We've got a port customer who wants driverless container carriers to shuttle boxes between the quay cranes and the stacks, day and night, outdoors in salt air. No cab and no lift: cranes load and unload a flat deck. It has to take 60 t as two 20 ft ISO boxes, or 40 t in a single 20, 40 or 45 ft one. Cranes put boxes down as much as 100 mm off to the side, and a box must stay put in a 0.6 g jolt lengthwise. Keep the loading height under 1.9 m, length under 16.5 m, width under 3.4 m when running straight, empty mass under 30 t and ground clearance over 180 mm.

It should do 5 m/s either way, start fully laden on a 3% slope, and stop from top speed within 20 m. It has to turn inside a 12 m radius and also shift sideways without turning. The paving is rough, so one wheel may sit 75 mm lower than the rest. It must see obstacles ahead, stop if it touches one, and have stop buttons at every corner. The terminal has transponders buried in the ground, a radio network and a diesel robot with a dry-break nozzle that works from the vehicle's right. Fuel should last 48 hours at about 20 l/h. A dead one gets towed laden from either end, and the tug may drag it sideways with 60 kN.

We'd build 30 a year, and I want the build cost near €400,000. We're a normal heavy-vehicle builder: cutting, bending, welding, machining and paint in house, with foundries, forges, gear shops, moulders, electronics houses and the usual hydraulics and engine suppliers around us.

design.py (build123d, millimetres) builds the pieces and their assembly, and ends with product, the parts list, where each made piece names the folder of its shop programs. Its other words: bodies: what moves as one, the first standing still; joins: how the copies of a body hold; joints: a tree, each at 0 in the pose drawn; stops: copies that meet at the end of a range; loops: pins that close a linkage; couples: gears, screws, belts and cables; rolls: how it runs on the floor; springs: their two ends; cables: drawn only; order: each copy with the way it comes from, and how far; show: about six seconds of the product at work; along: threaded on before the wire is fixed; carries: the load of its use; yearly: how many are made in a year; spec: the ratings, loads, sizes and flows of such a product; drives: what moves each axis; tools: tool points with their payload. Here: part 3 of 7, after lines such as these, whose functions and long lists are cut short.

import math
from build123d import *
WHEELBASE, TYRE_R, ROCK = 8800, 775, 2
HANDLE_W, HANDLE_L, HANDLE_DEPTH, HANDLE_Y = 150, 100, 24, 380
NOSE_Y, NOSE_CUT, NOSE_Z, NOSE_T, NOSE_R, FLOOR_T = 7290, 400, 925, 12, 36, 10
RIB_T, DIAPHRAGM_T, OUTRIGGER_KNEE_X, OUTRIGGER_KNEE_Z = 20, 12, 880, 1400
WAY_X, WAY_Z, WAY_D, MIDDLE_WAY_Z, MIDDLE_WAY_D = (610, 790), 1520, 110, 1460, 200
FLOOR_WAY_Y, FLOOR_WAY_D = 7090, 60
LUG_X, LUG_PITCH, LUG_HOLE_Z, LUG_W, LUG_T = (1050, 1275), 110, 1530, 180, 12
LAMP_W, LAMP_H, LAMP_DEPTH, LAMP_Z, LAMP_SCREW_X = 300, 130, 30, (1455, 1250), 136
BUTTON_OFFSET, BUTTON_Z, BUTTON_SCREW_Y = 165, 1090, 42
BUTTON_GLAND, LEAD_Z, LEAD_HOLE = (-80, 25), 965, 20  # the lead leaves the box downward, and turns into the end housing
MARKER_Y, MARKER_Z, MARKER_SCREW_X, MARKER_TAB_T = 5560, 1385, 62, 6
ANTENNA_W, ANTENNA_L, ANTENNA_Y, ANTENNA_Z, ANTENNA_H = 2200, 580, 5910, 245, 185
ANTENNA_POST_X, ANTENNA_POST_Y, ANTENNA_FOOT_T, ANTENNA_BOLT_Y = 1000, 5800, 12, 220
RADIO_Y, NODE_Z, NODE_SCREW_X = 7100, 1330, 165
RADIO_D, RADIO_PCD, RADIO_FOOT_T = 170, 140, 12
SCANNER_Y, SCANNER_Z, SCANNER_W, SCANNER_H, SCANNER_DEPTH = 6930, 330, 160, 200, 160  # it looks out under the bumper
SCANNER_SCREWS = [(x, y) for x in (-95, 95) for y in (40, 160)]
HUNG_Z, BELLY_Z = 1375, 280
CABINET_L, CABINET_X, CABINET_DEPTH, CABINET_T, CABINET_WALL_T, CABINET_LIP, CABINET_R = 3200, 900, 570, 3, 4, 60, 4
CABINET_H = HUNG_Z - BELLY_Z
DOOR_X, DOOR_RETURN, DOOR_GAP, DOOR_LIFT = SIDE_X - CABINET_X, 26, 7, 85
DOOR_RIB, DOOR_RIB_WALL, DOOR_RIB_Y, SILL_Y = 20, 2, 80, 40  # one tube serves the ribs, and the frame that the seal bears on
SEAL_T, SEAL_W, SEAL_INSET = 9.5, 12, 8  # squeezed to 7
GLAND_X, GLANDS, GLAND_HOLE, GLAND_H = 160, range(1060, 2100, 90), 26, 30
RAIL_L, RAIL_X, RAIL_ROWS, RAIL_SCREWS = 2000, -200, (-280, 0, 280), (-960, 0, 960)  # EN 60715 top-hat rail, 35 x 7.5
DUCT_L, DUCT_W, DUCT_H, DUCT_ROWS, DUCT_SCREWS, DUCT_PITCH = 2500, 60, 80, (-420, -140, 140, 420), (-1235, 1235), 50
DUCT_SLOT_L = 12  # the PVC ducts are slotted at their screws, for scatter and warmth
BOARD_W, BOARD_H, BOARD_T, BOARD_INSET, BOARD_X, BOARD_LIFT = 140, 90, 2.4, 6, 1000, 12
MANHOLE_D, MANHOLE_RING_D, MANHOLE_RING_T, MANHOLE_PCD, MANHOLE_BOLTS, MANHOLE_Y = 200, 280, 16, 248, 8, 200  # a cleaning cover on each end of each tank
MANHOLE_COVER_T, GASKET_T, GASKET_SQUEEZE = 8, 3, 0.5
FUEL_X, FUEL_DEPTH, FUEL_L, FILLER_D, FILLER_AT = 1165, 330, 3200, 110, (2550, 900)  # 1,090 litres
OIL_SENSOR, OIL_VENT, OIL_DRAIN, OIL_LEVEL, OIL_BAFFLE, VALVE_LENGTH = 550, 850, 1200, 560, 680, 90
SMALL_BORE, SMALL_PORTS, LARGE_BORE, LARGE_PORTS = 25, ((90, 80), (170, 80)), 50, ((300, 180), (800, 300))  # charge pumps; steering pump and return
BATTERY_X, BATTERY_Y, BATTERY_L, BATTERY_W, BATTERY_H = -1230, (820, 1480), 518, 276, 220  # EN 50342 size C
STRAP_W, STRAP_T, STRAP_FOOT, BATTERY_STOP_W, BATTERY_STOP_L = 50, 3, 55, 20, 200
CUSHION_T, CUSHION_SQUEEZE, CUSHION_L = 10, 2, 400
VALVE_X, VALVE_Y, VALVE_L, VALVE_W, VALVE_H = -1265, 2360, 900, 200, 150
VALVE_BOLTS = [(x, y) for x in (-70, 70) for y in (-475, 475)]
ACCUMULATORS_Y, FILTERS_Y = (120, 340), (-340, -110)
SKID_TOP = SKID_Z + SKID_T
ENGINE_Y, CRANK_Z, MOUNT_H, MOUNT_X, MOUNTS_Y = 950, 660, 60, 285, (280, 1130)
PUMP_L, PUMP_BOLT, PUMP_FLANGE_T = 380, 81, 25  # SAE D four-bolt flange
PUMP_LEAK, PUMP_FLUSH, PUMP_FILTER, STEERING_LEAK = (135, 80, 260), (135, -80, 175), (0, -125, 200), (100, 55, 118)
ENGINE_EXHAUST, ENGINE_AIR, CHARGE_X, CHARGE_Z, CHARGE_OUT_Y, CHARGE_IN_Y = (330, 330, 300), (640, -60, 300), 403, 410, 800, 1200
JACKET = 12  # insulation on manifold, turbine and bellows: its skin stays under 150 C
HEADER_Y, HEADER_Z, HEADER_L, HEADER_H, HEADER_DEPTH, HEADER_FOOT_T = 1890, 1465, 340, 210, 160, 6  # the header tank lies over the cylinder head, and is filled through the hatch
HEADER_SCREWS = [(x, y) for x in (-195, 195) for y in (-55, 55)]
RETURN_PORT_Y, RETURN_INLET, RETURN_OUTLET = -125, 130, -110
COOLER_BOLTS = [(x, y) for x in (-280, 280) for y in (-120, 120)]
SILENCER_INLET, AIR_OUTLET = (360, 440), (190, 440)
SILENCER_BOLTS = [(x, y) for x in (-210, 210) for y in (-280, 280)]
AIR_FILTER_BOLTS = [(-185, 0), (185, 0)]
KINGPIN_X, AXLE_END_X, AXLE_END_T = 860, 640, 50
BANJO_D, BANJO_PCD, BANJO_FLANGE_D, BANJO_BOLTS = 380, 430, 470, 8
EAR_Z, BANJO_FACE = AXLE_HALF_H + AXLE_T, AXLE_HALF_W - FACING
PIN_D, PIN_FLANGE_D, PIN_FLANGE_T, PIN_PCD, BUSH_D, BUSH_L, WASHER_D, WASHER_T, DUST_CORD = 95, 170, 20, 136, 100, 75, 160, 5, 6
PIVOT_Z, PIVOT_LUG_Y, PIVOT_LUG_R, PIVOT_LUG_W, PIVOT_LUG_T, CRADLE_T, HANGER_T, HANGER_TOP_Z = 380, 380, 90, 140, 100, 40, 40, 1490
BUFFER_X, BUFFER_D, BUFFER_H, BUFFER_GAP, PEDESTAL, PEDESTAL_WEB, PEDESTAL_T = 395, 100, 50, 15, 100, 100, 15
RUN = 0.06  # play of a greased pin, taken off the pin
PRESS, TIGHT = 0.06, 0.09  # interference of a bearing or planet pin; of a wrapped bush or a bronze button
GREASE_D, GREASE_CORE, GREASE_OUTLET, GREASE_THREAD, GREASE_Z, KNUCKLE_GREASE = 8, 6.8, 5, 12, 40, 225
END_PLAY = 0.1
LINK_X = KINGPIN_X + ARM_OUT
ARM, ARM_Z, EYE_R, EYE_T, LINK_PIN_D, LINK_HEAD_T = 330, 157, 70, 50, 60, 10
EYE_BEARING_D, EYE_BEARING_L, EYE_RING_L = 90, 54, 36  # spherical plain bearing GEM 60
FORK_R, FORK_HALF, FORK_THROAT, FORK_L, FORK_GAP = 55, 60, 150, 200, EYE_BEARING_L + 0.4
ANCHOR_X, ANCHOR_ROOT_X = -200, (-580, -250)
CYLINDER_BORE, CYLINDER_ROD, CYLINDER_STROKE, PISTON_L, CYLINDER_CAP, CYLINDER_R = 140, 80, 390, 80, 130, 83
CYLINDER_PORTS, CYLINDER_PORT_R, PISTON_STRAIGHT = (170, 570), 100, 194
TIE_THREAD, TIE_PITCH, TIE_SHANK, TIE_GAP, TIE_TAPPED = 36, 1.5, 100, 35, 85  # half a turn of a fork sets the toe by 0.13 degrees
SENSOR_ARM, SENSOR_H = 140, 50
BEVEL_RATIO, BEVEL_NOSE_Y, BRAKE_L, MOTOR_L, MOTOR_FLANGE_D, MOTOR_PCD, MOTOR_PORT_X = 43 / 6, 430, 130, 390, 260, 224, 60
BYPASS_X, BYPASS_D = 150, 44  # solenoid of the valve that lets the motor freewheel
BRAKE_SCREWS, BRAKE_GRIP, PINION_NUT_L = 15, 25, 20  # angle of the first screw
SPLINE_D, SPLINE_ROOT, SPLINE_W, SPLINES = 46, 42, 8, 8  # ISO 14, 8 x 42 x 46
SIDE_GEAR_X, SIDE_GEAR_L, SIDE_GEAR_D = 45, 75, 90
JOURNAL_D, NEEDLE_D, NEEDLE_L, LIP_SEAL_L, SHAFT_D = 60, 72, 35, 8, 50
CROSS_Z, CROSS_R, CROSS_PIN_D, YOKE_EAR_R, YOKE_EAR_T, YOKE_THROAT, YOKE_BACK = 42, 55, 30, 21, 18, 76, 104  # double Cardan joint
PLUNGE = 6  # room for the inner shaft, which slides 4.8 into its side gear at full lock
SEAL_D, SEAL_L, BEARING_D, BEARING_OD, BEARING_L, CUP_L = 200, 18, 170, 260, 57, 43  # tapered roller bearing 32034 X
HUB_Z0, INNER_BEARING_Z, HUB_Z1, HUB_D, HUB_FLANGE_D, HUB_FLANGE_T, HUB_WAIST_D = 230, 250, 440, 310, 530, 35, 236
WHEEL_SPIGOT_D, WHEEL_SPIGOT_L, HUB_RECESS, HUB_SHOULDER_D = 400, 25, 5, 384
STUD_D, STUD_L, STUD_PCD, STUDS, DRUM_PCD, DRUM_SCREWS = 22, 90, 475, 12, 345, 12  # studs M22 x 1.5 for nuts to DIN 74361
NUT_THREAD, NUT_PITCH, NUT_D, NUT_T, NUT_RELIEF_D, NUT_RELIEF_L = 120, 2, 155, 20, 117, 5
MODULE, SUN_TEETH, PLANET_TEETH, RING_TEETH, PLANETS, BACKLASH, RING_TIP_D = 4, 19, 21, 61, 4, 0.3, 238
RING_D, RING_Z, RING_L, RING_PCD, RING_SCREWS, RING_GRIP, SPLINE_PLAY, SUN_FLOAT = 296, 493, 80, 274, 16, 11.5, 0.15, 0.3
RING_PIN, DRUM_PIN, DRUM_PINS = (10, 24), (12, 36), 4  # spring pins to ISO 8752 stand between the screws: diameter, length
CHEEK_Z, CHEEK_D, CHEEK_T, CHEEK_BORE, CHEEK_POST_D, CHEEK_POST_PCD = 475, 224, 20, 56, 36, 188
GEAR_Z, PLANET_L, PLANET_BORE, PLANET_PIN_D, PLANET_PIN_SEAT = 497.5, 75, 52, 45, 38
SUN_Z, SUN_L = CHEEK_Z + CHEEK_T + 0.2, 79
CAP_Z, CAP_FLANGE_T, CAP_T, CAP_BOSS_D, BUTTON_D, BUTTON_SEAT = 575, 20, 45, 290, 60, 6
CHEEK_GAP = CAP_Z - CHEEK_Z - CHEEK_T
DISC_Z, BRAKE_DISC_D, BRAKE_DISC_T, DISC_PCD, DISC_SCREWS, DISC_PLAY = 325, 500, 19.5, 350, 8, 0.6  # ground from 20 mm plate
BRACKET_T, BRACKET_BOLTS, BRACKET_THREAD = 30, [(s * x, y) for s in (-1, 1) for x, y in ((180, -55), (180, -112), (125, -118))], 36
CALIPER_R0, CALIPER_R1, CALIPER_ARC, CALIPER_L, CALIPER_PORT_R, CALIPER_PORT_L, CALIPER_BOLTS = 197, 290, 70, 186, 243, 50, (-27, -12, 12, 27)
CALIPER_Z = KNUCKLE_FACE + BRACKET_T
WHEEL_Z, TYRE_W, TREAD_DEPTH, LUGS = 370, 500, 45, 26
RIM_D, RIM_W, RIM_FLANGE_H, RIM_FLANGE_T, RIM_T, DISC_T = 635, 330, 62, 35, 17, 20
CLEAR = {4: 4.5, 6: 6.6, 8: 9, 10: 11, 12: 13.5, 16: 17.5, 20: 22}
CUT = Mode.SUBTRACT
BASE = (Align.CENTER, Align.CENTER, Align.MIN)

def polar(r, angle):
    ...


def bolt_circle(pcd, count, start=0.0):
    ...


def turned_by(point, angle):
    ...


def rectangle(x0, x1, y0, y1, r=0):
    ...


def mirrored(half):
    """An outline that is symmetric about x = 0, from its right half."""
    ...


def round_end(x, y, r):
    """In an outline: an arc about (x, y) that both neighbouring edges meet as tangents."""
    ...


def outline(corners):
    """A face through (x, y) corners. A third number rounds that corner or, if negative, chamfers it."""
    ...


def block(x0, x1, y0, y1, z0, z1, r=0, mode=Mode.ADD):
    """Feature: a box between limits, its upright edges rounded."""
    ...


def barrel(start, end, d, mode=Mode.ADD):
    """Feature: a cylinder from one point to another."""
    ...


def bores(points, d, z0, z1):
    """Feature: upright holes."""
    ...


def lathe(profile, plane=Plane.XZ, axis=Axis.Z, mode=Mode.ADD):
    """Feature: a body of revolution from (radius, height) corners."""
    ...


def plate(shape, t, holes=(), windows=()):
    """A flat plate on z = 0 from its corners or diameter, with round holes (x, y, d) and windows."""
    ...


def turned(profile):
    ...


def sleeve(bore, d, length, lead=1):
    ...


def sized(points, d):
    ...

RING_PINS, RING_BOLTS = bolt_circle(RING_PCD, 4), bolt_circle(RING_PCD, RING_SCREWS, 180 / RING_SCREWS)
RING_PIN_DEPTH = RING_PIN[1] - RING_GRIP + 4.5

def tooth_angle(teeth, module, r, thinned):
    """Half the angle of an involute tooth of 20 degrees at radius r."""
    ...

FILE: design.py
def gear_face(teeth, module=MODULE):
    """A hobbed spur gear with a gap on +x."""
    pitch, step = module * teeth / 2, 360 / teeth
    root, tip = pitch - 1.25 * module, pitch + module
    start = max(pitch * math.cos(math.radians(20)), root + 0.6 * module)
    gap = lambda r: step / 2 - tooth_angle(teeth, module, r, BACKLASH / 2)
    flank = [(r, gap(r)) for r in (start + (tip - start) * k / 5 for k in range(6))]
    fillet_foot, fillet_middle, fillet_top = (root, 0.25 * gap(start)), (root + 0.1 * module, 0.7 * gap(start)), (root + 0.4 * module, 0.96 * gap(start))
    edges = []
    for k in range(teeth):
        for s in (-1, 1):
            at = lambda point: polar(point[0], k * step + s * point[1])
            edges += [Edge.make_three_point_arc(at(fillet_foot), at(fillet_middle), at(fillet_top)), Edge.make_spline([at(p) for p in (fillet_top, *flank)])]
        edges.append(Edge.make_line(polar(root, k * step - fillet_foot[1]), polar(root, k * step + fillet_foot[1])))
        edges.append(Edge.make_three_point_arc(polar(tip, k * step + gap(tip)), polar(tip, (k + 0.5) * step), polar(tip, (k + 1) * step - gap(tip))))
    return Face(Wire(edges))


def inner_teeth(teeth, module, tip_d, root_d):
    """A broached bore with a tooth on +x."""
    radii = [(tip_d + part * (root_d - tip_d)) / 2 for part in (0, 0.25, 0.55, 1)]
    flank = [(r, tooth_angle(teeth, module, r, -BACKLASH / 2)) for r in radii]
    return [polar(r, (k + 0.5) * 360 / teeth + s * a) for k in range(teeth) for s in (-1, 1) for r, a in flank[::-s]]


def ring_teeth():
    return inner_teeth(RING_TEETH, MODULE, RING_TIP_D, MODULE * (RING_TEETH + 2.5))


def spline_corners(play=0.0):
    """Straight-sided splines to ISO 14; play widens the section for the hub."""
    half, inner, outer = (SPLINE_W + play) / 2, (SPLINE_ROOT + play) / 2, (SPLINE_D + play) / 2
    tooth = [(math.sqrt(r * r - half * half), y) for r, y in ((inner, -half), (outer, -half), (outer, half), (inner, half))]
    return [turned_by(p, 360 * k / SPLINES) for k in range(SPLINES) for p in tooth]


def splines(z0, z1, play=0.0):
    """Feature: a splined shaft end or, with play, a splined bore."""
    extrude(Pos(0, 0, z0) * outline(spline_corners(play)), z1 - z0, mode=CUT if play else Mode.ADD)


def make_ring_gear():
    with BuildPart() as part:
        lathe([(0, 0), (RING_D / 2, 0, -1), (RING_D / 2, RING_L, -1), (0, RING_L)])
        extrude(outline(ring_teeth()), RING_L, mode=CUT)
        bores(RING_BOLTS, 10, 0, 22)
        bores(RING_PINS, RING_PIN[0], 0, RING_PIN_DEPTH)
    return part.part


def make_sun_gear():
    with BuildPart() as part:
        extrude(gear_face(SUN_TEETH), SUN_L, dir=(0, 0, 1))
        splines(0, SUN_L, SPLINE_PLAY)
    return part.part


def make_planet_gear():
    with BuildPart() as part:
        extrude(gear_face(PLANET_TEETH), PLANET_L, dir=(0, 0, 1))
        bores([(0, 0)], PLANET_BORE - PRESS, 0, PLANET_L)
    return part.part


def make_planet_pin():
    """z = 0 is the shoulder that bears on the carrier."""
    r, seat, start = (PLANET_PIN_D - 0.03) / 2, (PLANET_PIN_SEAT + PRESS) / 2, 1 - CHEEK_GAP - CHEEK_T
    return turned([(0, start), (seat, start, -1), (seat, -CHEEK_GAP), (r, -CHEEK_GAP, -0.5), (r, 0, -0.5), (seat, 0), (seat, CAP_T - 1, -1), (0, CAP_T - 1)])


def make_planet_washer():
    return plate(62, CAP_Z - GEAR_Z - PLANET_L - 0.2, [(0, 0, PLANET_PIN_D + 0.2)])


def make_sun_button():
    """Nominal length: each is faced to leave SUN_FLOAT in its hub"""
    r, length = (BUTTON_D + TIGHT) / 2, CAP_Z + BUTTON_SEAT - SUN_Z - SUN_L - SUN_FLOAT
    return turned([(0, 0), (r, 0, -0.5), (r, length, -0.5), (0, length)])


# ---------------------------------------------------------------- bought: running gear

def make_tyre():
    """It is 1,615 across when free, and drawn round at its loaded radius"""
    bead, flange, half, seat = RIM_D / 2, RIM_D / 2 + RIM_FLANGE_H, TYRE_W / 2, RIM_W / 2
    outside = [(bead, seat), (flange + 2, seat), (flange + 30, seat + 50, 60), (560, half + 6, 380), (TYRE_R - 14, half - 24, 28), (TYRE_R, 70, 600)]
    inside = [(TYRE_R - 85, half - 75, 110), (545, half - 30, 250), (flange + 10, seat - 35, 60), (bead, seat - 55)]
    flip = lambda side: [(c[0], -c[1], *c[2:]) for c in reversed(side)]
    floor = TYRE_R - TREAD_DEPTH
    with BuildPart() as groove:
        extrude(Plane.YZ.offset(600) * outline([(-38, half + 20), (-30, 140), (8, 70), (2, 18), (36, 18), (50, 80), (26, 150), (38, half + 20)]), 200)
        extrude(Plane.XZ * outline([(floor + 12, 0), (floor - 6, half - 62), (floor - 85, half + 4), (floor - 85, half + 30), (820, half + 30), (820, 0)]), 80, both=True, mode=Mode.INTERSECT)
    with BuildPart() as part:
        lathe(outside + flip(outside) + flip(inside) + inside)
        add([Rot(0, 0, 360 * (k + side / 2) / LUGS) * Rot(180 * side, 0, 0) * groove.part for k in range(LUGS) for side in (0, 1)], mode=CUT)
    return part.part


def make_rim():
    bead, flange, seat, disc = RIM_D / 2, RIM_D / 2 + RIM_FLANGE_H, RIM_W / 2, HUB_Z1 - WHEEL_Z
    inside, edge, bore = bead - RIM_T, seat + RIM_FLANGE_T, WHEEL_SPIGOT_D / 2
    with BuildPart() as part:
        lathe([(inside, -edge, 6), (flange, -edge, 10), (flange, -seat, 10), (bead, -seat), (bead, edge + 12, 4), (inside - 8, edge + 12, 6), (inside - 8, seat - 10), (inside, seat - 30),
               (inside, disc + DISC_T, 15), (bore, disc + DISC_T), (bore, disc), (inside, disc, 15)])
        bores(bolt_circle(STUD_PCD, STUDS, 15), STUD_D + 4, disc, disc + DISC_T)
        barrel((inside + 2, 0, disc + 45), (inside - 30, 0, disc + 45), 16)  # valve
        barrel((inside - 24, 0, disc + 45), (inside - 24, 0, edge - 10), 12)
    return part.part


def make_rim_flange():
    bead, flange, seat = RIM_D / 2, RIM_D / 2 + RIM_FLANGE_H, RIM_W / 2
    edge = seat + RIM_FLANGE_T
    return turned([(bead, seat), (flange, seat, 10), (flange, edge, 12), (bead + 32, edge, 8), (bead + 22, edge - 14), (bead + 14, edge - 14), (bead + 14, edge + 6, 4), (bead, edge + 6)])


def make_wheel_stud():
    return stud(STUD_D, STUD_L)


def make_wheel_nut():
    """With its captive thrust washer"""
    with BuildPart() as part:
        add(hex_nut(STUD_D, 32, 27))
        lathe([(STUD_D / 2, 0), (23, 0), (23, 5), (16, 10), (STUD_D / 2, 10)])
    return part.part


def make_spindle_nut():
    with BuildPart() as part:
        add(sleeve(NUT_THREAD, NUT_D, NUT_T))
        with PolarLocations(NUT_D / 2, 4):
            Box(10, 12, NUT_T, align=BASE, mode=CUT)
    return part.part


def make_brake_caliper():
    """Released; z = 0 is its mounting face. Pistons and pads are one with its body"""
    near, far, bridge = DISC_Z - BRAKE_DISC_T - 1 - CALIPER_Z, DISC_Z + 1 - CALIPER_Z, BRAKE_DISC_D / 2 + 4
    section = [(CALIPER_R0, 0), (CALIPER_R1, 0, 8), (CALIPER_R1, CALIPER_L, 25), (CALIPER_R0, CALIPER_L, 15), (CALIPER_R0, far), (bridge, far), (bridge, near), (CALIPER_R0, near)]
    with BuildPart() as part:
        revolve(Rot(0, 0, -CALIPER_ARC / 2) * (Plane.XZ * outline(section)), Axis.Z, CALIPER_ARC)
        barrel((CALIPER_PORT_R, 0, -CALIPER_PORT_L), (CALIPER_PORT_R, 0, 0), 24)
        bores([polar(CALIPER_PORT_R, angle) for angle in CALIPER_BOLTS], 20, 0, BRACKET_THREAD)
    return part.part


def wrapped_bush(length, hole_z):
    """It is pressed in with its hole under the nipple. Its outside is the free one and its bore the fitted one; the grease pockets are left out"""
    with BuildPart() as part:
        add(sleeve(PIN_D, BUSH_D + TIGHT, length, 0.6))
        barrel((0, 0, hole_z), (BUSH_D, 0, hole_z), GREASE_D, CUT)
    return part.part


def make_pin_bush():
    return wrapped_bush(BUSH_L, BUSH_L - GREASE_Z)


def make_pivot_bush():
    return wrapped_bush(PIVOT_LUG_T, PIVOT_LUG_T / 2)


def make_dust_ring():
    with BuildPart() as part:
        Torus((WASHER_D + DUST_CORD) / 2, DUST_CORD / 2)
    return part.part


def make_eye_bearing():
    """Both rings and their seals as one"""
    half = [(LINK_PIN_D / 2, EYE_BEARING_L / 2, -0.5), (35, EYE_BEARING_L / 2), (35, EYE_RING_L / 2), (EYE_BEARING_D / 2, EYE_RING_L / 2, -1)]
    return turned([*half, *((c[0], -c[1], *c[2:]) for c in reversed(half))])


def make_bearing_cone():
    """Inner ring and rollers; the large end is at z = 0."""
    return turned([(BEARING_D / 2, 0, -2), (SEAL_D / 2 + 6, 0, -1), (SEAL_D / 2 + 6, 10), (124, BEARING_L - CUP_L), (113, BEARING_L - 4), (96, BEARING_L - 4), (96, BEARING_L), (BEARING_D / 2, BEARING_L, -1)])


def make_bearing_cup():
    start = BEARING_L - CUP_L
    return turned([(124.05, start), (BEARING_OD / 2, start, -1), (BEARING_OD / 2, BEARING_L, -2), (113.05, BEARING_L), (113.05, BEARING_L - 4)])


def make_hub_seal():
    """A steel-cased cassette: its lips lie inside, and its sleeve stands still with the spindle"""
    return sleeve(SEAL_D, BEARING_OD, SEAL_L)


def make_needle_bearing():
    return sleeve(JOURNAL_D, NEEDLE_D, NEEDLE_L, 0.5)


def make_shaft_seal():
    return sleeve(JOURNAL_D, NEEDLE_D, LIP_SEAL_L, 0.5)


def make_planet_bearing():
    """Three drawn cups as one sleeve"""
    return sleeve(PLANET_PIN_D, PLANET_BORE, PLANET_L, 0.5)


def spring_pin(d, length):
    """As it sits, with its slot closed"""
    return sleeve(0.6 * d, d, length, 0.6)


def make_ring_pin():
    return spring_pin(*RING_PIN)


def make_drum_pin():
    return spring_pin(*DRUM_PIN)


def joint_yoke():
    """Feature: a fork with its eyes along x at CROSS_Z and its back toward +z."""
    cheek = outline([(-JOURNAL_D / 2, YOKE_BACK), round_end(0, CROSS_Z, YOKE_EAR_R), (JOURNAL_D / 2, YOKE_BACK)])
    extrude(Plane.YZ * cheek, CROSS_R, both=True)
    gap = CROSS_R - YOKE_EAR_T
    extrude(Plane.XZ * outline([(-gap, 0), (gap, 0), (gap, YOKE_THROAT, 12), (-gap, YOKE_THROAT, 12)]), 50, both=True, mode=CUT)
    lathe([(0, 0), (CROSS_R + 5, 0), (CROSS_R + 5, YOKE_BACK, 25), (0, YOKE_BACK)], mode=Mode.INTERSECT)
    barrel((-CROSS_R, 0, CROSS_Z), (CROSS_R, 0, CROSS_Z), CROSS_PIN_D + RUN, CUT)


def make_outer_shaft():
    r = (JOURNAL_D - 0.04) / 2
    with BuildPart() as part:
        joint_yoke()
        lathe([(0, YOKE_BACK - 5), (r, YOKE_BACK - 5), (r, 210, -2), (SHAFT_D / 2, 210), (SHAFT_D / 2, SUN_Z), (0, SUN_Z)])
        splines(SUN_Z, SUN_Z + SUN_L - 2)
    return part.part


def make_inner_shaft():
    r, journal, shoulder = (JOURNAL_D - 0.04) / 2, KINGPIN_X - AXLE_END_X + AXLE_END_T + 10, KINGPIN_X - SIDE_GEAR_X - SIDE_GEAR_L - PLUNGE
    with BuildPart() as part:
        joint_yoke()
        lathe([(0, YOKE_BACK - 5), (r, YOKE_BACK - 5), (r, journal, -2), (SHAFT_D / 2, journal), (SHAFT_D / 2, shoulder), (0, shoulder)])
        splines(shoulder, shoulder + SIDE_GEAR_L)
    return part.part


def make_joint_cross():
    shoulder = CROSS_R - YOKE_EAR_T - END_PLAY
    with BuildPart() as part:
        for x, y in ((1, 0), (0, 1)):
            barrel((-x * CROSS_R, -y * CROSS_R, 0), (x * CROSS_R, y * CROSS_R, 0), CROSS_PIN_D)
            barrel((-x * shoulder, -y * shoulder, 0), (x * shoulder, y * shoulder, 0), CROSS_PIN_D + 3)
        block(-20, 20, -20, 20, -17, 17, 8)
    return part.part


def make_joint_coupler():
    """Two forks back to back; each cross bends by half the steering angle, so that the wheel turns evenly."""
    gap = CROSS_R - YOKE_EAR_T
    with BuildPart() as part:
        extrude(Plane.XZ * outline([round_end(0, -CROSS_Z, YOKE_EAR_R), round_end(0, CROSS_Z, YOKE_EAR_R)]), CROSS_R, both=True)
        for s in (-1, 1):
            extrude(Plane.YZ * outline(rectangle(-gap, gap, *sorted((s * 13, s * 90)), 8)), 50, both=True, mode=CUT)
            barrel((0, -CROSS_R, s * CROSS_Z), (0, CROSS_R, s * CROSS_Z), CROSS_PIN_D + RUN, CUT)
    return part.part


def make_bevel_housing():
    """z runs from the axle's centre toward the motor."""
    face, nose, legs = BANJO_FACE, BEVEL_NOSE_Y, SIDE_GEAR_X + SIDE_GEAR_L + 5
    with BuildPart() as part:
        lathe([(165, face - 12), ((BANJO_D - 0.1) / 2, face - 12, -1), ((BANJO_D - 0.1) / 2, face), (BANJO_FLANGE_D / 2, face), (BANJO_FLANGE_D / 2, face + 25), (188, face + 25), (170, face + 70, 30), (100, face + 130, 40),
               (100, nose - 35), (MOTOR_FLANGE_D / 2, nose - 35), (MOTOR_FLANGE_D / 2, nose), (45, nose), (45, nose - PINION_NUT_L), (30, nose - PINION_NUT_L), (30, face + 60), (130, face + 60), (165, face + 25)])
        for s in (-1, 1):
            extrude(Plane.YZ.offset(s * (legs + 20)) * outline([(-75, face + 35), round_end(0, 0, 75), (75, face + 35)]), 20, both=True)
        barrel((-200, 0, 0), (200, 0, 0), 100, CUT)
        bores(bolt_circle(BANJO_PCD, BANJO_BOLTS, 22.5), CLEAR[16], face, face + 25)
        bores(bolt_circle(MOTOR_PCD, 4, BRAKE_SCREWS), 16, nose - 35, nose)
    return part.part


def make_crown_wheel():
    """Crown wheel on the differential's cage, about z; the teeth and the cage's pinions are left out"""
    inner = SIDE_GEAR_X + SIDE_GEAR_L
    r, trunnion, back = (SIDE_GEAR_D + 0.1) / 2, (100 - RUN) / 2, inner + 5 - END_PLAY
    half = [(30, back + 40), (30, inner + END_PLAY), (r, inner + END_PLAY), (r, SIDE_GEAR_X - END_PLAY), (0, SIDE_GEAR_X - END_PLAY)]
    return turned([*half, *((x, -z) for x, z in reversed(half)), (trunnion, -back - 40), (trunnion, -back), (70, -back), (92, -70), (92, 60), (105, 60), (105, 25), (158, 37), (158, 75), (92, 85), (70, back), (trunnion, back), (trunnion, back + 40)])


def make_bevel_pinion():
    r, nut_z = (60 - RUN) / 2, BEVEL_NOSE_Y - PINION_NUT_L + END_PLAY
    with BuildPart() as part:
        lathe([(0, 107), (24.9, 107), (36.4, 158), (36.4, BANJO_FACE + 60 - END_PLAY), (r, BANJO_FACE + 60 - END_PLAY), (r, nut_z), (42, nut_z), (42, BEVEL_NOSE_Y - 2), (r, BEVEL_NOSE_Y - 2), (r, BEVEL_NOSE_Y), (0, BEVEL_NOSE_Y)])
        splines(BEVEL_NOSE_Y, BEVEL_NOSE_Y + BRAKE_L / 2 - 2)
    return part.part


def make_side_gear():
    with BuildPart() as part:
        Cylinder(SIDE_GEAR_D / 2, SIDE_GEAR_L, align=BASE)
        splines(0, SIDE_GEAR_L, SPLINE_PLAY)
    return part.part


def make_brake_housing():
    r = MOTOR_FLANGE_D / 2
    with BuildPart() as part:
        lathe([(35, 0), (r, 0, -2), (r, 60), (r - 3, 62), (r, 64), (r, BRAKE_L, -2), (35, BRAKE_L), (35, BRAKE_L - 30), (85, BRAKE_L - 30), (85, 30), (35, 30)])
        barrel((r - 10, 0, 95), (r + 20, 0, 95), 28)
        bores(bolt_circle(MOTOR_PCD, 4, BRAKE_SCREWS), CLEAR[16], 0, BRAKE_L)
        bores(bolt_circle(MOTOR_PCD, 4, BRAKE_SCREWS), 26, BRAKE_GRIP, BRAKE_L)
        bores(bolt_circle(MOTOR_PCD, 4, 45), 16, BRAKE_L - 32, BRAKE_L)
    return part.part


def make_brake_discs():
    r, z0, z1 = 35 - RUN / 2, 30 + END_PLAY, BRAKE_L - 30 - END_PLAY
    discs = [corner for k in range(5) for z in [z0 + (z1 - z0 - 6) * k / 4] for corner in ((r, z), (83, z), (83, z + 6), (r, z + 6))]
    with BuildPart() as part:
        lathe([(0, 0.5), (r, 0.5), *discs, (r, BRAKE_L - 0.5), (0, BRAKE_L - 0.5)])
        splines(0, BRAKE_L, SPLINE_PLAY)
    return part.part


def make_motor_case():
    r = MOTOR_FLANGE_D / 2
    with BuildPart() as part:
        lathe([(30, 0), (r, 0), (r, 25), (88, 25, 6), (88, 120, 20), (115, 170, 20), (115, 300), (0, 300), (0, 285), (80, 285), (80, 150), (30, 150)])
        block(-115, 115, -105, 105, 295, MOTOR_L, 25)
        block(-45, 45, 100, 165, 250, MOTOR_L - 10, 10)
        barrel((0, 135, 170), (0, 135, 255), 50)
        block(110, BYPASS_X + 35, -55, 55, 305, MOTOR_L - 10, 6)  # flushing and bypass valves
        barrel((BYPASS_X, 0, 215), (BYPASS_X, 0, 310), BYPASS_D)
        for s in (-1, 1):
            barrel((s * MOTOR_PORT_X, 0, MOTOR_L), (s * MOTOR_PORT_X, 0, MOTOR_L + 25), 60)
        barrel((-100, 0, 230), (-125, 0, 230), 40)
        barrel((-125, 0, 230), (-75, 0, 230), 18, CUT)
        bores(bolt_circle(MOTOR_PCD, 4, 45), CLEAR[16], 0, 25)
    return part.part


def make_motor_rotor():
    r = 30 - RUN / 2
    with BuildPart() as part:
        lathe([(0, 0), (r, 0), (r, 150 + END_PLAY), (78, 150 + END_PLAY), (78, 285 - END_PLAY), (0, 285 - END_PLAY)])
        splines(2 - BRAKE_L / 2, 0)
    return part.part


def fork(way):
    """Feature: a clevis with its pin on z, its back toward way * x."""
    back = way * FORK_L if way < 0 else CYLINDER_CAP
    extrude(outline([(back, -40), round_end(0, 0, FORK_R), (back, 40)]), FORK_HALF, both=True)
    block(*sorted((-way * 60, way * (FORK_THROAT if way < 0 else 90))), -60, 60, -FORK_GAP / 2, FORK_GAP / 2, mode=CUT)
    bores([(0, 0)], LINK_PIN_D, -FORK_HALF, FORK_HALF)


def make_tie_rod_fork():
    with BuildPart() as part:
        fork(-1)
        barrel((-FORK_L, 0, 0), (-FORK_L - TIE_SHANK, 0, 0), TIE_THREAD)
    return part.part


def make_tie_rod_nut():
    return hex_nut(TIE_THREAD, 55, 18)


def make_cylinder_barrel():
    end = CYLINDER_CAP + CYLINDER_STROKE + PISTON_L
    with BuildPart() as part:
        fork(1)
        lathe([(95, 0), (95, CYLINDER_R, -8), (end, CYLINDER_R), (end, CYLINDER_R + 7), (end + 70, CYLINDER_R + 7, -6), (end + 70, CYLINDER_ROD / 2), (end, CYLINDER_ROD / 2), (end, CYLINDER_BORE / 2), (CYLINDER_CAP, CYLINDER_BORE / 2), (CYLINDER_CAP, 0)], Plane.XY, Axis.X)
        for x in CYLINDER_PORTS:
            barrel((x, CYLINDER_R - 7, 0), (x, CYLINDER_PORT_R, 0), 36)
    return part.part


def make_cylinder_rod():
    """The origin is the pin at the steering arm."""
    piston = CYLINDER_CAP + PISTON_STRAIGHT - (LINK_X - ANCHOR_X)
    r, bore = (CYLINDER_ROD - RUN) / 2, (CYLINDER_BORE - 0.1) / 2
    with BuildPart() as part:
        fork(-1)
        lathe([(piston, 0), (piston, bore), (piston + PISTON_L, bore), (piston + PISTON_L, r), (5 - FORK_L, r), (5 - FORK_L, 0)], Plane.XY, Axis.X)
    return part.part


def make_angle_sensor():
    with BuildPart() as part:
        lathe([(0, -20), (8, -20), (8, 0), (34, 0), (34, SENSOR_H, -3), (5, SENSOR_H), (5, SENSOR_H - 10), (12, SENSOR_H - 10), (12, SENSOR_H - 20), (0, SENSOR_H - 20)])
        barrel((-30, 0, 25), (-55, 0, 25), 16)
    return part.part


def make_sensor_lever():
    top = SENSOR_H + END_PLAY
    with BuildPart() as part:
        extrude(Pos(0, 0, top) * outline([round_end(0, 0, 14), round_end(SENSOR_ARM, 0, 14)]), 6)
        lathe([(0, top - 20), (11.9, top - 20), (11.9, top - 10.2), (4.95, top - 10.2), (4.95, top), (0, top)])
        bores([(SENSOR_ARM, 0)], 12.1, top, top + 6)
    return part.part


def make_rock_buffer():
    return turned([(0, 14), (8, 14), (8, 0), (BUFFER_D / 2, 0), (BUFFER_D / 2, -BUFFER_H, 4), (0, -BUFFER_H)])


# ---------------------------------------------------------------- bought: power pack and hydraulics

def pump_bolts():
    return [(sx * PUMP_BOLT, sy * PUMP_BOLT) for sx in (-1, 1) for sy in (-1, 1)]

def make_engine():
    """Six cylinders in line. The origin is the pump flange on the crank's axis; y runs toward the cooler."""
    foot = SKID_TOP + MOUNT_H - CRANK_Z
    with BuildPart() as part:
        lathe([(0, 0), (150, 0), (270, 50), (270, 190), (0, 190)], Plane.XY, Axis.Y)
        extrude(Plane.XZ.offset(-190) * outline(mirrored([(150, -340, 25), (190, -170), (230, -150), (230, 90, 40), (165, 200, 40), (165, 540, 15)])), -1080)
        for k in range(6):
            y = 290 + 176 * k
            block(-140, 140, y - 78, y + 78, 535, 650, 30)
            barrel((160, y, 430), (250, y, 430), 70)
        barrel((250, 250 - JACKET, 430), (250, 1210 + JACKET, 430), 90 + 2 * JACKET)
        barrel((-205, 250, 420), (-205, 1240, 420), 120)
        barrel((330, 470 - JACKET, 300), (330, 580 + JACKET, 300), 220 + 2 * JACKET)  # turbocharger
        barrel((330, 570, 300), (330, 680, 300), 110)
        barrel((330, 670, 300), (330, 770, 300), 200)
        barrel((250, 520, 430), (330, 520, 330), 80 + 2 * JACKET)
        barrel(ENGINE_EXHAUST, (330, 470, 300), 124 + 2 * JACKET)  # bellows
        revolve(Plane.XZ.offset(-770) * Pos(330, 300) * outline(rectangle(-45, 45, -45, 45, 45)), Axis(((330 + ENGINE_AIR[0]) / 2, 770, 0), (0, 0, -1)), 180)  # elbow to the compressor
        barrel((ENGINE_AIR[0], 770, 300), ENGINE_AIR, 90)  # a steel pipe leads the air past the hot side
        barrel((240, 120, 60), (ENGINE_AIR[0], 120, 300), 25)
        barrel((360, 720, 340), (CHARGE_X, 720, CHARGE_Z), 64)
        barrel((CHARGE_X, 680, CHARGE_Z), (CHARGE_X, CHARGE_OUT_Y, CHARGE_Z), 70)
        barrel((-205, 1100, CHARGE_Z), (-CHARGE_X, 1100, CHARGE_Z), 64)
        barrel((-CHARGE_X, 1060, CHARGE_Z), (-CHARGE_X, CHARGE_IN_Y, CHARGE_Z), 70)
        barrel((-290, 1030, 180), (-290, 1280, 180), 180)
        block(-260, -150, 1100, 1220, 130, 240)
        barrel((-275, 180, 20), (-275, 520, 20), 130)
        block(-245, -160, 600, 920, 120, 330, 10)
        block(220, 290, 820, 960, -100, 20, 10)  # fuel pump
        block(-250, -150, 560, 920, 460, 520, 10)  # filter head, under the hatch
        for y in (620, 740, 860):
            barrel((-200, y, 520), (-200, y, 760), 108)
        barrel((0, 1265, 0), (0, 1330, 0), 280)
        barrel((0, 1265, 330), (0, 1320, 330), 170)
        for y in MOUNTS_Y:
            block(-335, 335, y - 55, y + 55, foot, foot + 20, 10)
            block(-235, 235, y - 45, y + 45, foot + 15, -140)
        bores([(s * MOUNT_X, y) for s in (-1, 1) for y in MOUNTS_Y], CLEAR[16], foot, foot + 20)
        for x, z in pump_bolts():
            barrel((x, 0, z), (x, 35, z), 20, CUT)
    return part.part


def make_engine_mount():
    return turned([(0, -14), (8, -14), (8, 0), (50, 0), (46, MOUNT_H / 2), (50, MOUNT_H), (8, MOUNT_H), (8, MOUNT_H - 22), (0, MOUNT_H - 22)])


def pump_flange(z0):
    block(-105, 105, -105, 105, z0, z0 + PUMP_FLANGE_T, 20)


def make_travel_pump():
    """z runs away from the engine, y is up; the far flange takes the next pump."""
    with BuildPart() as part:
        pump_flange(0)
        barrel((0, 0, 20), (0, 0, PUMP_L - 20), 180)
        block(-120, 120, -125, 125, 105, 300, 35)
        block(-70, 70, 120, 190, 120, 240, 8)
        barrel((-135, 160, 180), (135, 160, 180), 50)
        barrel((-145, 0, 230), (145, 0, 230), 64)
        barrel((100, -80, 245), (145, -80, 245), 50)  # inlet of the charge pump
        for port in (PUMP_FLUSH, PUMP_LEAK):  # the motor's drain enters the case low down, and leaves it with the pump's own
            barrel((100, *port[1:]), port, 34)
        barrel(PUMP_FILTER, (0, PUMP_FILTER[1] + 30, PUMP_FILTER[2]), 36, CUT)
        pump_flange(PUMP_L - PUMP_FLANGE_T)
        bores(pump_bolts(), CLEAR[20], 0, PUMP_FLANGE_T)
        bores(pump_bolts(), 20, PUMP_L - PUMP_FLANGE_T, PUMP_L)
    return part.part


def make_steering_pump():
    with BuildPart() as part:
        pump_flange(0)
        barrel((0, 0, 20), (0, 0, 100), 150)
        block(-80, 80, -85, 85, 95, 250, 30)
        barrel((-100, 0, 170), (100, 0, 170), 70)
        barrel((50, *STEERING_LEAK[1:]), STEERING_LEAK, 30)  # case drain
        bores(pump_bolts(), CLEAR[20], 0, PUMP_FLANGE_T)
    return part.part


def make_cooler():
    with BuildPart() as part:
        block(-305, 305, -145, 145, 0, 10, 10)
        block(-440, 440, -70, 70, 10, 780, 15)
        for k in range(17):
            block(-365, 365, 62, 70, 75 + 38 * k, 95 + 38 * k, mode=CUT)
        barrel((0, -65, 395), (0, -170, 395), 720)
        barrel((0, -72, 395), (0, -170, 395), 700, CUT)
        barrel((0, -65, 395), (0, -200, 395), 170)
        for k in range(7):
            with Locations(Pos(0, -125, 395) * Rot(0, 360 * k / 7, 0) * Pos(0, 0, 205) * Rot(0, 0, 25)):
                Box(140, 6, 260)
        bores(COOLER_BOLTS, CLEAR[12], 0, 10)
    return part.part


def make_header_tank():
    """z = 0 is its back, y is up."""
    x, y = HEADER_L / 2, HEADER_H / 2
    with BuildPart() as part:
        block(-x - 45, x + 45, 25 - y, y - 25, 0, HEADER_FOOT_T, 10)
        block(-x, x, -y, y, 0, HEADER_DEPTH, 20)
        barrel((0, y, 100), (0, y + 18, 100), 56)
        barrel((0, y + 18, 100), (0, y + 32, 100), 76)  # pressure cap
        barrel((0, 0, HEADER_DEPTH), (0, 0, HEADER_DEPTH + 8), 36)  # sight glass
        bores(HEADER_SCREWS, CLEAR[8], 0, HEADER_FOOT_T)
    return part.part


def make_silencer():
    with BuildPart() as part:
        barrel((0, -450, 230), (0, 450, 230), 360)
        barrel((0, SILENCER_INLET[0], 380), (0, *SILENCER_INLET), 110)
        barrel((0, -380, 100), (0, -380, -60), 110)
        for y in (-280, 280):
            block(-235, 235, y - 30, y + 30, 0, 10, 8)
            block(-130, 130, y - 20, y + 20, 5, 130)
            barrel((0, y - 20, 230), (0, y + 20, 230), 368)
        bores(SILENCER_BOLTS, CLEAR[12], 0, 10)
    return part.part


def make_air_filter():
    with BuildPart() as part:
        block(-210, 210, -60, 60, 0, 10, 15)
        lathe([(0, 5), (150, 5), (150, 510), (160, 510), (160, 560, 20), (60, 560), (60, 610), (100, 610), (100, 660, 25), (0, 660)])
        barrel((0, 120, AIR_OUTLET[1]), (0, *AIR_OUTLET), 110)
        bores(AIR_FILTER_BOLTS, CLEAR[12], 0, 10)
    return part.part


def make_valve_block():
    half = VALVE_L / 2
    with BuildPart() as part:
        block(-VALVE_W / 2, VALVE_W / 2, -half, half, 0, VALVE_H, 8)
        block(-VALVE_W / 2, VALVE_W / 2, -half - 50, half + 50, 0, 15, 8)
        for y in (-370, -250, -130):
            block(-50, 50, y - 35, y + 35, VALVE_H, VALVE_H + 95, 5)
            barrel((-135, y, VALVE_H + 50), (135, y, VALVE_H + 50), 58)
            block(-40, 40, y - 28, y + 28, VALVE_H + 95, VALVE_H + 150, 5)
        for y in range(-400, 1, 100):  # valves of the brakes, and the one that unloads the pump
            barrel((-VALVE_W / 2, y, VALVE_H / 2), (-VALVE_W / 2 - 70, y, VALVE_H / 2), 45)
        barrel((-VALVE_W / 2, 230, VALVE_H / 2), (-VALVE_W / 2 - 60, 230, VALVE_H / 2), 60)  # hand pump: it releases the brakes for towing
        barrel((-VALVE_W / 2 - 40, 230, VALVE_H / 2), (-VALVE_W / 2 - 40, 230, VALVE_H + 60), 26)
        bores(VALVE_BOLTS, CLEAR[12], 0, 15)
        bores([(0, y) for y in ACCUMULATORS_Y], 36, VALVE_H - 30, VALVE_H)
        bores([(0, y) for y in FILTERS_Y], 36, 0, 30)
    return part.part


def make_accumulator():
    return turned([(0, -24), (18, -24), (18, 0), (35, 0), (35, 70), (100, 70, 62), (100, 540, 80), (16, 540), (16, 570), (0, 570)])


def make_oil_filter():
    return turned([(0, -24), (18, -24), (18, 0), (32, 0), (32, 20), (62, 20), (62, 60), (55, 60), (55, 190, 25), (0, 190)])


def make_return_filter():
    """z = 0 is the back of its bracket, which takes the place of a hanger lug; the bowl is unscrewed downward."""
    top = LUG_HOLE_Z - HUNG_Z
    with BuildPart() as part:
        block(-LUG_W / 2, LUG_W / 2, RETURN_PORT_Y + 60, top + 35, 0, LUG_T, 20)
        block(-80, 80, RETURN_PORT_Y - 75, RETURN_PORT_Y + 75, RETURN_OUTLET + 30, RETURN_INLET - 30, 20)
        barrel((0, RETURN_PORT_Y, RETURN_OUTLET), (0, RETURN_PORT_Y, RETURN_INLET), 76)
        barrel((0, RETURN_PORT_Y, 10), (0, RETURN_PORT_Y - 450, 10), 150)
        bores([(s * LUG_PITCH / 2, top) for s in (-1, 1)], CLEAR[16], 0, LUG_T)
    return part.part


def make_fuel_filler():
    return turned([(30, -120), (FILLER_D / 2, -120), (FILLER_D / 2, 0), (85, 0), (85, 5), (50, 5), (30, -40)])


def threaded_fitting(d, length, flats):
    """Feature: a male thread below z = 0, and a hexagon on it."""
    barrel((0, 0, -length), (0, 0, 0), d)
    with BuildSketch() as hexagon:
        RegularPolygon(flats / 2, 6, major_radius=False)
    extrude(hexagon.sketch, 10)


def make_hose_union():
    with BuildPart() as part:
        threaded_fitting(24, 16, 36)
        barrel((0, 0, 5), (0, 0, 45), 32)
        bores([(0, 0)], 18, -16, 45)
    return part.part


def make_level_sensor():
    """It reads by ultrasound, down to the tank's floor, and comes out under the deck."""
    with BuildPart() as part:
        threaded_fitting(24, 16, 36)
        barrel((0, 0, 5), (0, 0, 50), 30)
    return part.part


def ball_valve(bore):
    """Feature: a valve on z = 0 with a hose tail. It is open; ball and lever are one with its body"""
    r = bore / 2
    lathe([(r, 10), (r + 10, 10, -2), (r + 10, 58, -2), (r + 4, 58), (r + 4, VALVE_LENGTH, -1), (r, VALVE_LENGTH)])
    barrel((0, r + 5, 34), (0, r + 34, 34), 14)
    block(-9, 9, r + 30, r + 34, 24, VALVE_LENGTH + 40)


def weld_on_valve(bore):
    with BuildPart() as part:
        lathe(rectangle(bore / 2, bore / 2 + 4, 0, 12))
        ball_valve(bore)
    return part.part


def make_small_valve():
    return weld_on_valve(SMALL_BORE)


def make_large_valve():
    return weld_on_valve(LARGE_BORE)


def make_fuel_cock():
    with BuildPart() as part:
        threaded_fitting(24, 16, 36)
        ball_valve(16)
        bores([(0, 0)], 16, -16, 10)
    return part.part


def make_fill_coupling():
    with BuildPart() as part:
        threaded_fitting(24, 16, 36)
        lathe([(0, 5), (14, 5), (14, 22), (20, 22), (20, 60, 4), (0, 60)])
    return part.part


def make_sight_glass():
    with BuildPart() as part:
        threaded_fitting(24, 16, 36)
        lathe([(0, 5), (15, 5), (15, 14, 3), (0, 14)])
    return part.part


def make_manhole_gasket():
    """As it is before the cover squeezes it."""
    return plate(MANHOLE_RING_D, GASKET_T, [(0, 0, MANHOLE_D + 10), *sized(bolt_circle(MANHOLE_PCD, MANHOLE_BOLTS), CLEAR[10])])


def make_breather():
    with BuildPart() as part:
        threaded_fitting(24, 16, 36)
        lathe([(0, 5), (14, 5), (14, 25), (38, 25), (38, 75, 12), (0, 75)])
    return part.part


def make_axle_breather():
    with BuildPart() as part:
        threaded_fitting(24, 16, 32)
        lathe([(0, 5), (10, 5), (10, 18), (15, 18), (15, 32, 5), (0, 32)])
    return part.part


def make_grease_nipple():
    with BuildPart() as part:
        with BuildSketch():
            RegularPolygon(4.5, 6, major_radius=False)
        extrude(amount=3)
        lathe([(0, -GREASE_D), (GREASE_D / 2, -GREASE_D), (GREASE_D / 2, 3), (2.2, 5), (2.2, 7), (3.25, 8), (2, 10.5), (0, 10.5)])
    return part.part


def make_oil_plug():
    with BuildPart() as part:
        threaded_fitting(24, 16, 32)
    return part.part


# ---------------------------------------------------------------- bought: electrics

def make_battery():
    with BuildPart() as part:
        block(-BATTERY_W / 2, BATTERY_W / 2, -BATTERY_L / 2, BATTERY_L / 2, 0, BATTERY_H, 10)
        for x in (-90, 90):
            barrel((x, 215, BATTERY_H), (x, 215, BATTERY_H + 20), 20)
    return part.part


def make_battery_cushion():
    return plate(rectangle(-STRAP_W / 2, STRAP_W / 2, -CUSHION_L / 2, CUSHION_L / 2), CUSHION_T)


def make_isolator():
    """The panel lies on z = 0; the knob stands through it. Knob, studs and threaded inserts are one with the case"""
    with BuildPart() as part:
        block(-50, 50, -40, 40, -60, 0, 8)
        barrel((0, 0, 0), (0, 0, 15), 40)
        block(-6, 6, -19, 19, 15, 32, 3)
        bores([(-40, 0), (40, 0)], 6, -12, 0)
    return part.part


def make_lamp_housing():
    with BuildPart() as part:
        block(-LAMP_W / 2, LAMP_W / 2, -LAMP_H / 2, LAMP_H / 2, 0, LAMP_DEPTH, 28)
        bores([(s * LAMP_SCREW_X, 0) for s in (-1, 1)], CLEAR[6], 0, LAMP_DEPTH)
        bores([(s * LAMP_SCREW_X, 0) for s in (-1, 1)], 12, 20, LAMP_DEPTH)
    return part.part


LENS_PITCH = 84


def lens():
    with BuildPart() as part:
        block(-39, 39, -48, 48, 0, 14, 12)
        fillet(part.edges().group_by(Axis.Z)[-1], 6)
    return part.part


def make_amber_lens():
    return lens()


def make_red_lens():
    return lens()


def make_clear_lens():
    return lens()


def make_side_marker():
    with BuildPart() as part:
        block(-72, 72, -34, 34, 0, 5, 10)
        block(-52, 52, -31, 31, 5, 15, 10)
        bores([(s * MARKER_SCREW_X, 0) for s in (-1, 1)], CLEAR[6], 0, 5)
    return part.part


def make_stop_button_box():
    with BuildPart() as part:
        block(-38, 38, -54, 54, 0, 55, 8)
        barrel((0, -50, BUTTON_GLAND[1]), (0, *BUTTON_GLAND), 20)
        bores([(0, s * BUTTON_SCREW_Y) for s in (-1, 1)], CLEAR[6], 0, 55)
        bores([(0, s * BUTTON_SCREW_Y) for s in (-1, 1)], 12, 20, 55)
    return part.part


def make_stop_button_head():
    return turned([(0, 0), (14, 0), (14, 14), (22, 14), (22, 28, 9), (0, 28)])


SWITCH_L = 62


def make_bumper_switch():
    """M18 x 1 barrel; its face is at z = 0."""
    return turned([(0, 0), (9, 0), (9, 50), (6, 50), (6, SWITCH_L), (0, SWITCH_L)])


def make_motor_encoder():
    return make_bumper_switch()


def make_transponder_antenna():
    bolts = [(sx * ANTENNA_POST_X, sy * ANTENNA_BOLT_Y) for sx in (-1, 1) for sy in (-1, 1)]
    with BuildPart() as part:
        block(-ANTENNA_W / 2, ANTENNA_W / 2, -ANTENNA_L / 2, ANTENNA_L / 2, 50, ANTENNA_H, 25)
        block(15 - ANTENNA_W / 2, ANTENNA_W / 2 - 15, 15 - ANTENNA_L / 2, ANTENNA_L / 2 - 15, 0, 50, 20)
        block(-90, 90, 60, 180, ANTENNA_H, ANTENNA_H + 50, 8)
        bores(bolts, 12, ANTENNA_H - 25, ANTENNA_H)
    return part.part


def make_radio_antenna():
    """A dome on a flange; its socket reaches through the deck. A gasket lies under it"""
    with BuildPart() as part:
        lathe([(0, -22), (8, -22), (8, 0), (RADIO_D / 2, 0), (RADIO_D / 2, RADIO_FOOT_T, 3), (55, RADIO_FOOT_T), (35, 24), (35, 55, 20), (0, 55)])
        bores(bolt_circle(RADIO_PCD, 4, 45), CLEAR[6], 0, RADIO_FOOT_T)
    return part.part


def make_scanner():
    """z = 0 is its back; its window runs round three sides."""
    half = SCANNER_W / 2
    with BuildPart() as part:
        block(-108, 108, 20, SCANNER_H - 20, 0, 8, 8)
        extrude(Plane.XZ * outline([(-half, 0), (half, 0), (half, SCANNER_DEPTH, 70), (-half, SCANNER_DEPTH, 70)]), SCANNER_H, dir=(0, 1, 0))
        block(-half, half, 15, 95, 50, SCANNER_DEPTH, mode=CUT)
        lathe([(0, 15), (55, 15), (70, 95), (0, 95)], Plane.XY.offset(half), Axis((0, 0, half), (0, 1, 0)))
        bores(SCANNER_SCREWS, CLEAR[8], 0, 8)
    return part.part


def make_bus_node():
    with BuildPart() as part:
        block(-180, 180, -30, 30, 0, 6, 6)
        block(-150, 150, -80, 80, 0, 100, 10)
        bores([(s * NODE_SCREW_X, 0) for s in (-1, 1)], CLEAR[8], 0, 6)
    return part.part


def make_cable_gland():
    with BuildPart() as part:
        threaded_fitting(25, 11, 32)
        lathe([(0, 5), (15, 5), (15, GLAND_H, 5), (0, GLAND_H)])
        bores([(0, 0)], 16, -11, GLAND_H)
    return part.part


def grommet(d, length):
    """It is pushed into a hole of that size, up to its collar at z = 0."""
    return turned([(d / 2 - 4, -length, -1), (d / 2, -length, -1), (d / 2, 0), (d / 2 + 6, 0), (d / 2 + 6, 4, -1), (d / 2 - 4, 4, -2)])


def make_way_grommet():
    return grommet(WAY_D, RIB_T + 4)


def make_middle_grommet():
    return grommet(MIDDLE_WAY_D, RIB_T + 4)


def make_floor_grommet():
    return grommet(FLOOR_WAY_D, FLOOR_T + 4)


def make_lead_grommet():
    return grommet(LEAD_HOLE, NOSE_T + 4)


def make_gland_nut():
    return hex_nut(25, 32, 6)


def make_din_rail():
    with BuildPart() as part:
        extrude(Plane.YZ * outline(mirrored([(13.5, 0), (13.5, 6.5), (17.5, 6.5), (17.5, 7.5), (12.5, 7.5), (12.5, 1)])), RAIL_L / 2, both=True)
        bores([(x, 0) for x in RAIL_SCREWS], CLEAR[4], 0, 1)
    return part.part


def make_cable_duct():
    body = DUCT_L / 2 - 35
    with BuildPart() as part:
        block(-DUCT_L / 2, DUCT_L / 2, -DUCT_W / 2, DUCT_W / 2, 0, 2)
        block(-body, body, -DUCT_W / 2, DUCT_W / 2, 0, DUCT_H)
        block(-body, body, 2 - DUCT_W / 2, DUCT_W / 2 - 2, 2, DUCT_H - 2, mode=CUT)
        with Locations((0, 0, 10)), GridLocations(DUCT_PITCH, 0, 47, 1):
            Box(12, DUCT_W, DUCT_H - 20, align=BASE, mode=CUT)
        with BuildSketch(), Locations(*[(x, 0) for x in DUCT_SCREWS]):
            SlotOverall(DUCT_SLOT_L, CLEAR[4])
        extrude(amount=2, mode=CUT)
    return part.part


def rail_device(width, height, depth, modules=1):
    """A housing with stepped terminal rows, and a spring foot round the rail."""
    with BuildPart() as part:
        extrude(Plane.YZ * outline(mirrored([(height / 2, 3), (height / 2, 0.65 * depth), (0.3 * height, 0.65 * depth), (0.3 * height, depth)])), width / 2, both=True)
        extrude(Plane.YZ * outline(mirrored([(14.5, 0), (14.5, 6.5), (17.5, 6.5), (17.5, 7.5)])), width, both=True, mode=CUT)
        for k in range(1, modules):
            x = width * (k / modules - 0.5)
            block(x - 0.7, x + 0.7, -height, height, 0.5 * depth, depth, mode=CUT)
    return part.part


def make_navigation_computer():
    return rail_device(320, 160, 130)


def make_vehicle_plc():
    return rail_device(440, 130, 120, 11)


def make_safety_relay():
    return rail_device(90, 110, 115, 2)


def make_valve_amplifier():
    return rail_device(70, 100, 115)


def make_power_supply():
    return rail_device(130, 125, 120)


def make_radio_modem():
    return rail_device(80, 130, 110)


def make_gyro():
    return rail_device(110, 110, 80)


def make_breaker_bank():
    return rail_device(324, 85, 72, 18)


def make_terminal_strip():
    return rail_device(700, 70, 55, 35)


def make_board_spacer():
    with BuildPart() as part:
        with BuildSketch():
            RegularPolygon(3.5, 6, major_radius=False)
        extrude(amount=BOARD_LIFT)
        barrel((0, 0, -6), (0, 0, 0), 4)
        bores([(0, 0)], 4, BOARD_LIFT - 9, BOARD_LIFT)
    return part.part


# ---------------------------------------------------------------- bought: door fittings

def make_hinge_pin_half():
    """Welded on the cabinet's roof; the pin lies on z."""
    with BuildPart() as part:
        barrel((0, 0, -50), (0, 0, 0), 20)
        barrel((0, 0, 0), (0, 0, 50.4), 10)
        barrel((0, 0, 50.4), (0, 0, 56), 16)
        extrude(Pos(0, 0, -50) * outline([(0, 8), (-65, -5), (-65, -13), (-26, -13), (-20, -6), (0, -6)]), 50)
    return part.part


def make_hinge_eye_half():
    with BuildPart() as part:
        barrel((0, 0, 0.2), (0, 0, 50.2), 20)
        block(-8, 4, -13, -4, 0.2, 50.2)
        bores([(0, 0)], 10.1, 0, 51)
    return part.part


def make_hatch_handle():
    """A dish that is welded in flush, with its bail folded down; both are one"""
    x, y = HANDLE_W / 2, HANDLE_L / 2
    with BuildPart() as part:
        block(-x, x, -y, y, -HANDLE_DEPTH, 0, 15)
        block(4 - x, x - 4, 4 - y, y - 4, 4 - HANDLE_DEPTH, 0, 11, CUT)
        block(-60, 60, -38, 25, 4 - HANDLE_DEPTH, -8, 18)
        block(-48, 48, -26, 13, 4 - HANDLE_DEPTH, -8, 6, CUT)
    return part.part


def make_door_seal():
    """One closed frame, as it is before the door squeezes it."""
    x, y = CABINET_L / 2 - SEAL_INSET, CABINET_H / 2 - SILL_Y + SEAL_W / 2
    return plate(rectangle(-x, x, -y, y), SEAL_T, windows=[rectangle(SEAL_W - x, x - SEAL_W, SEAL_W - y, y - SEAL_W)])


LOCK_REACH = DOOR_X - CABINET_DEPTH + CABINET_T


def make_lock_body():
    return turned([(5, -18), (11, -18), (11, 0), (15, 0), (15, 3, -1), (8, 3), (8, -4), (5, -4)])


def make_lock_nut():
    return hex_nut(22, 27, 6)


def make_lock_plug():
    """It ends in a square for the tongue."""
    with BuildPart() as part:
        lathe([(0, 2), (7.9, 2), (7.9, -3.9), (4.95, -3.9), (4.95, -18.1), (8, -18.1), (8, -LOCK_REACH), (0, -LOCK_REACH)])
        block(-4, 4, -4, 4, -LOCK_REACH - 3.9, -LOCK_REACH)
        block(-1.5, 1.5, -6, 6, -1, 2, mode=CUT)
        bores([(0, 0)], 6, -LOCK_REACH - 4, 9 - LOCK_REACH)
    return part.part


def make_lock_tongue():
    """A ramp on each edge rides behind the cabinet's lip and draws the door onto its seal."""
    with BuildPart() as part:
        add(plate(rectangle(-9, 9, -42, 9, 4), 4, windows=[rectangle(-4.05, 4.05, -4.05, 4.05)]))
        for s in (-1, 1):
            extrude(Plane.XZ.offset(15) * outline([(s * 2, 4), (s * 9, 1), (s * 9, 4)]), 27, dir=(0, -1, 0), mode=CUT)
    return part.part
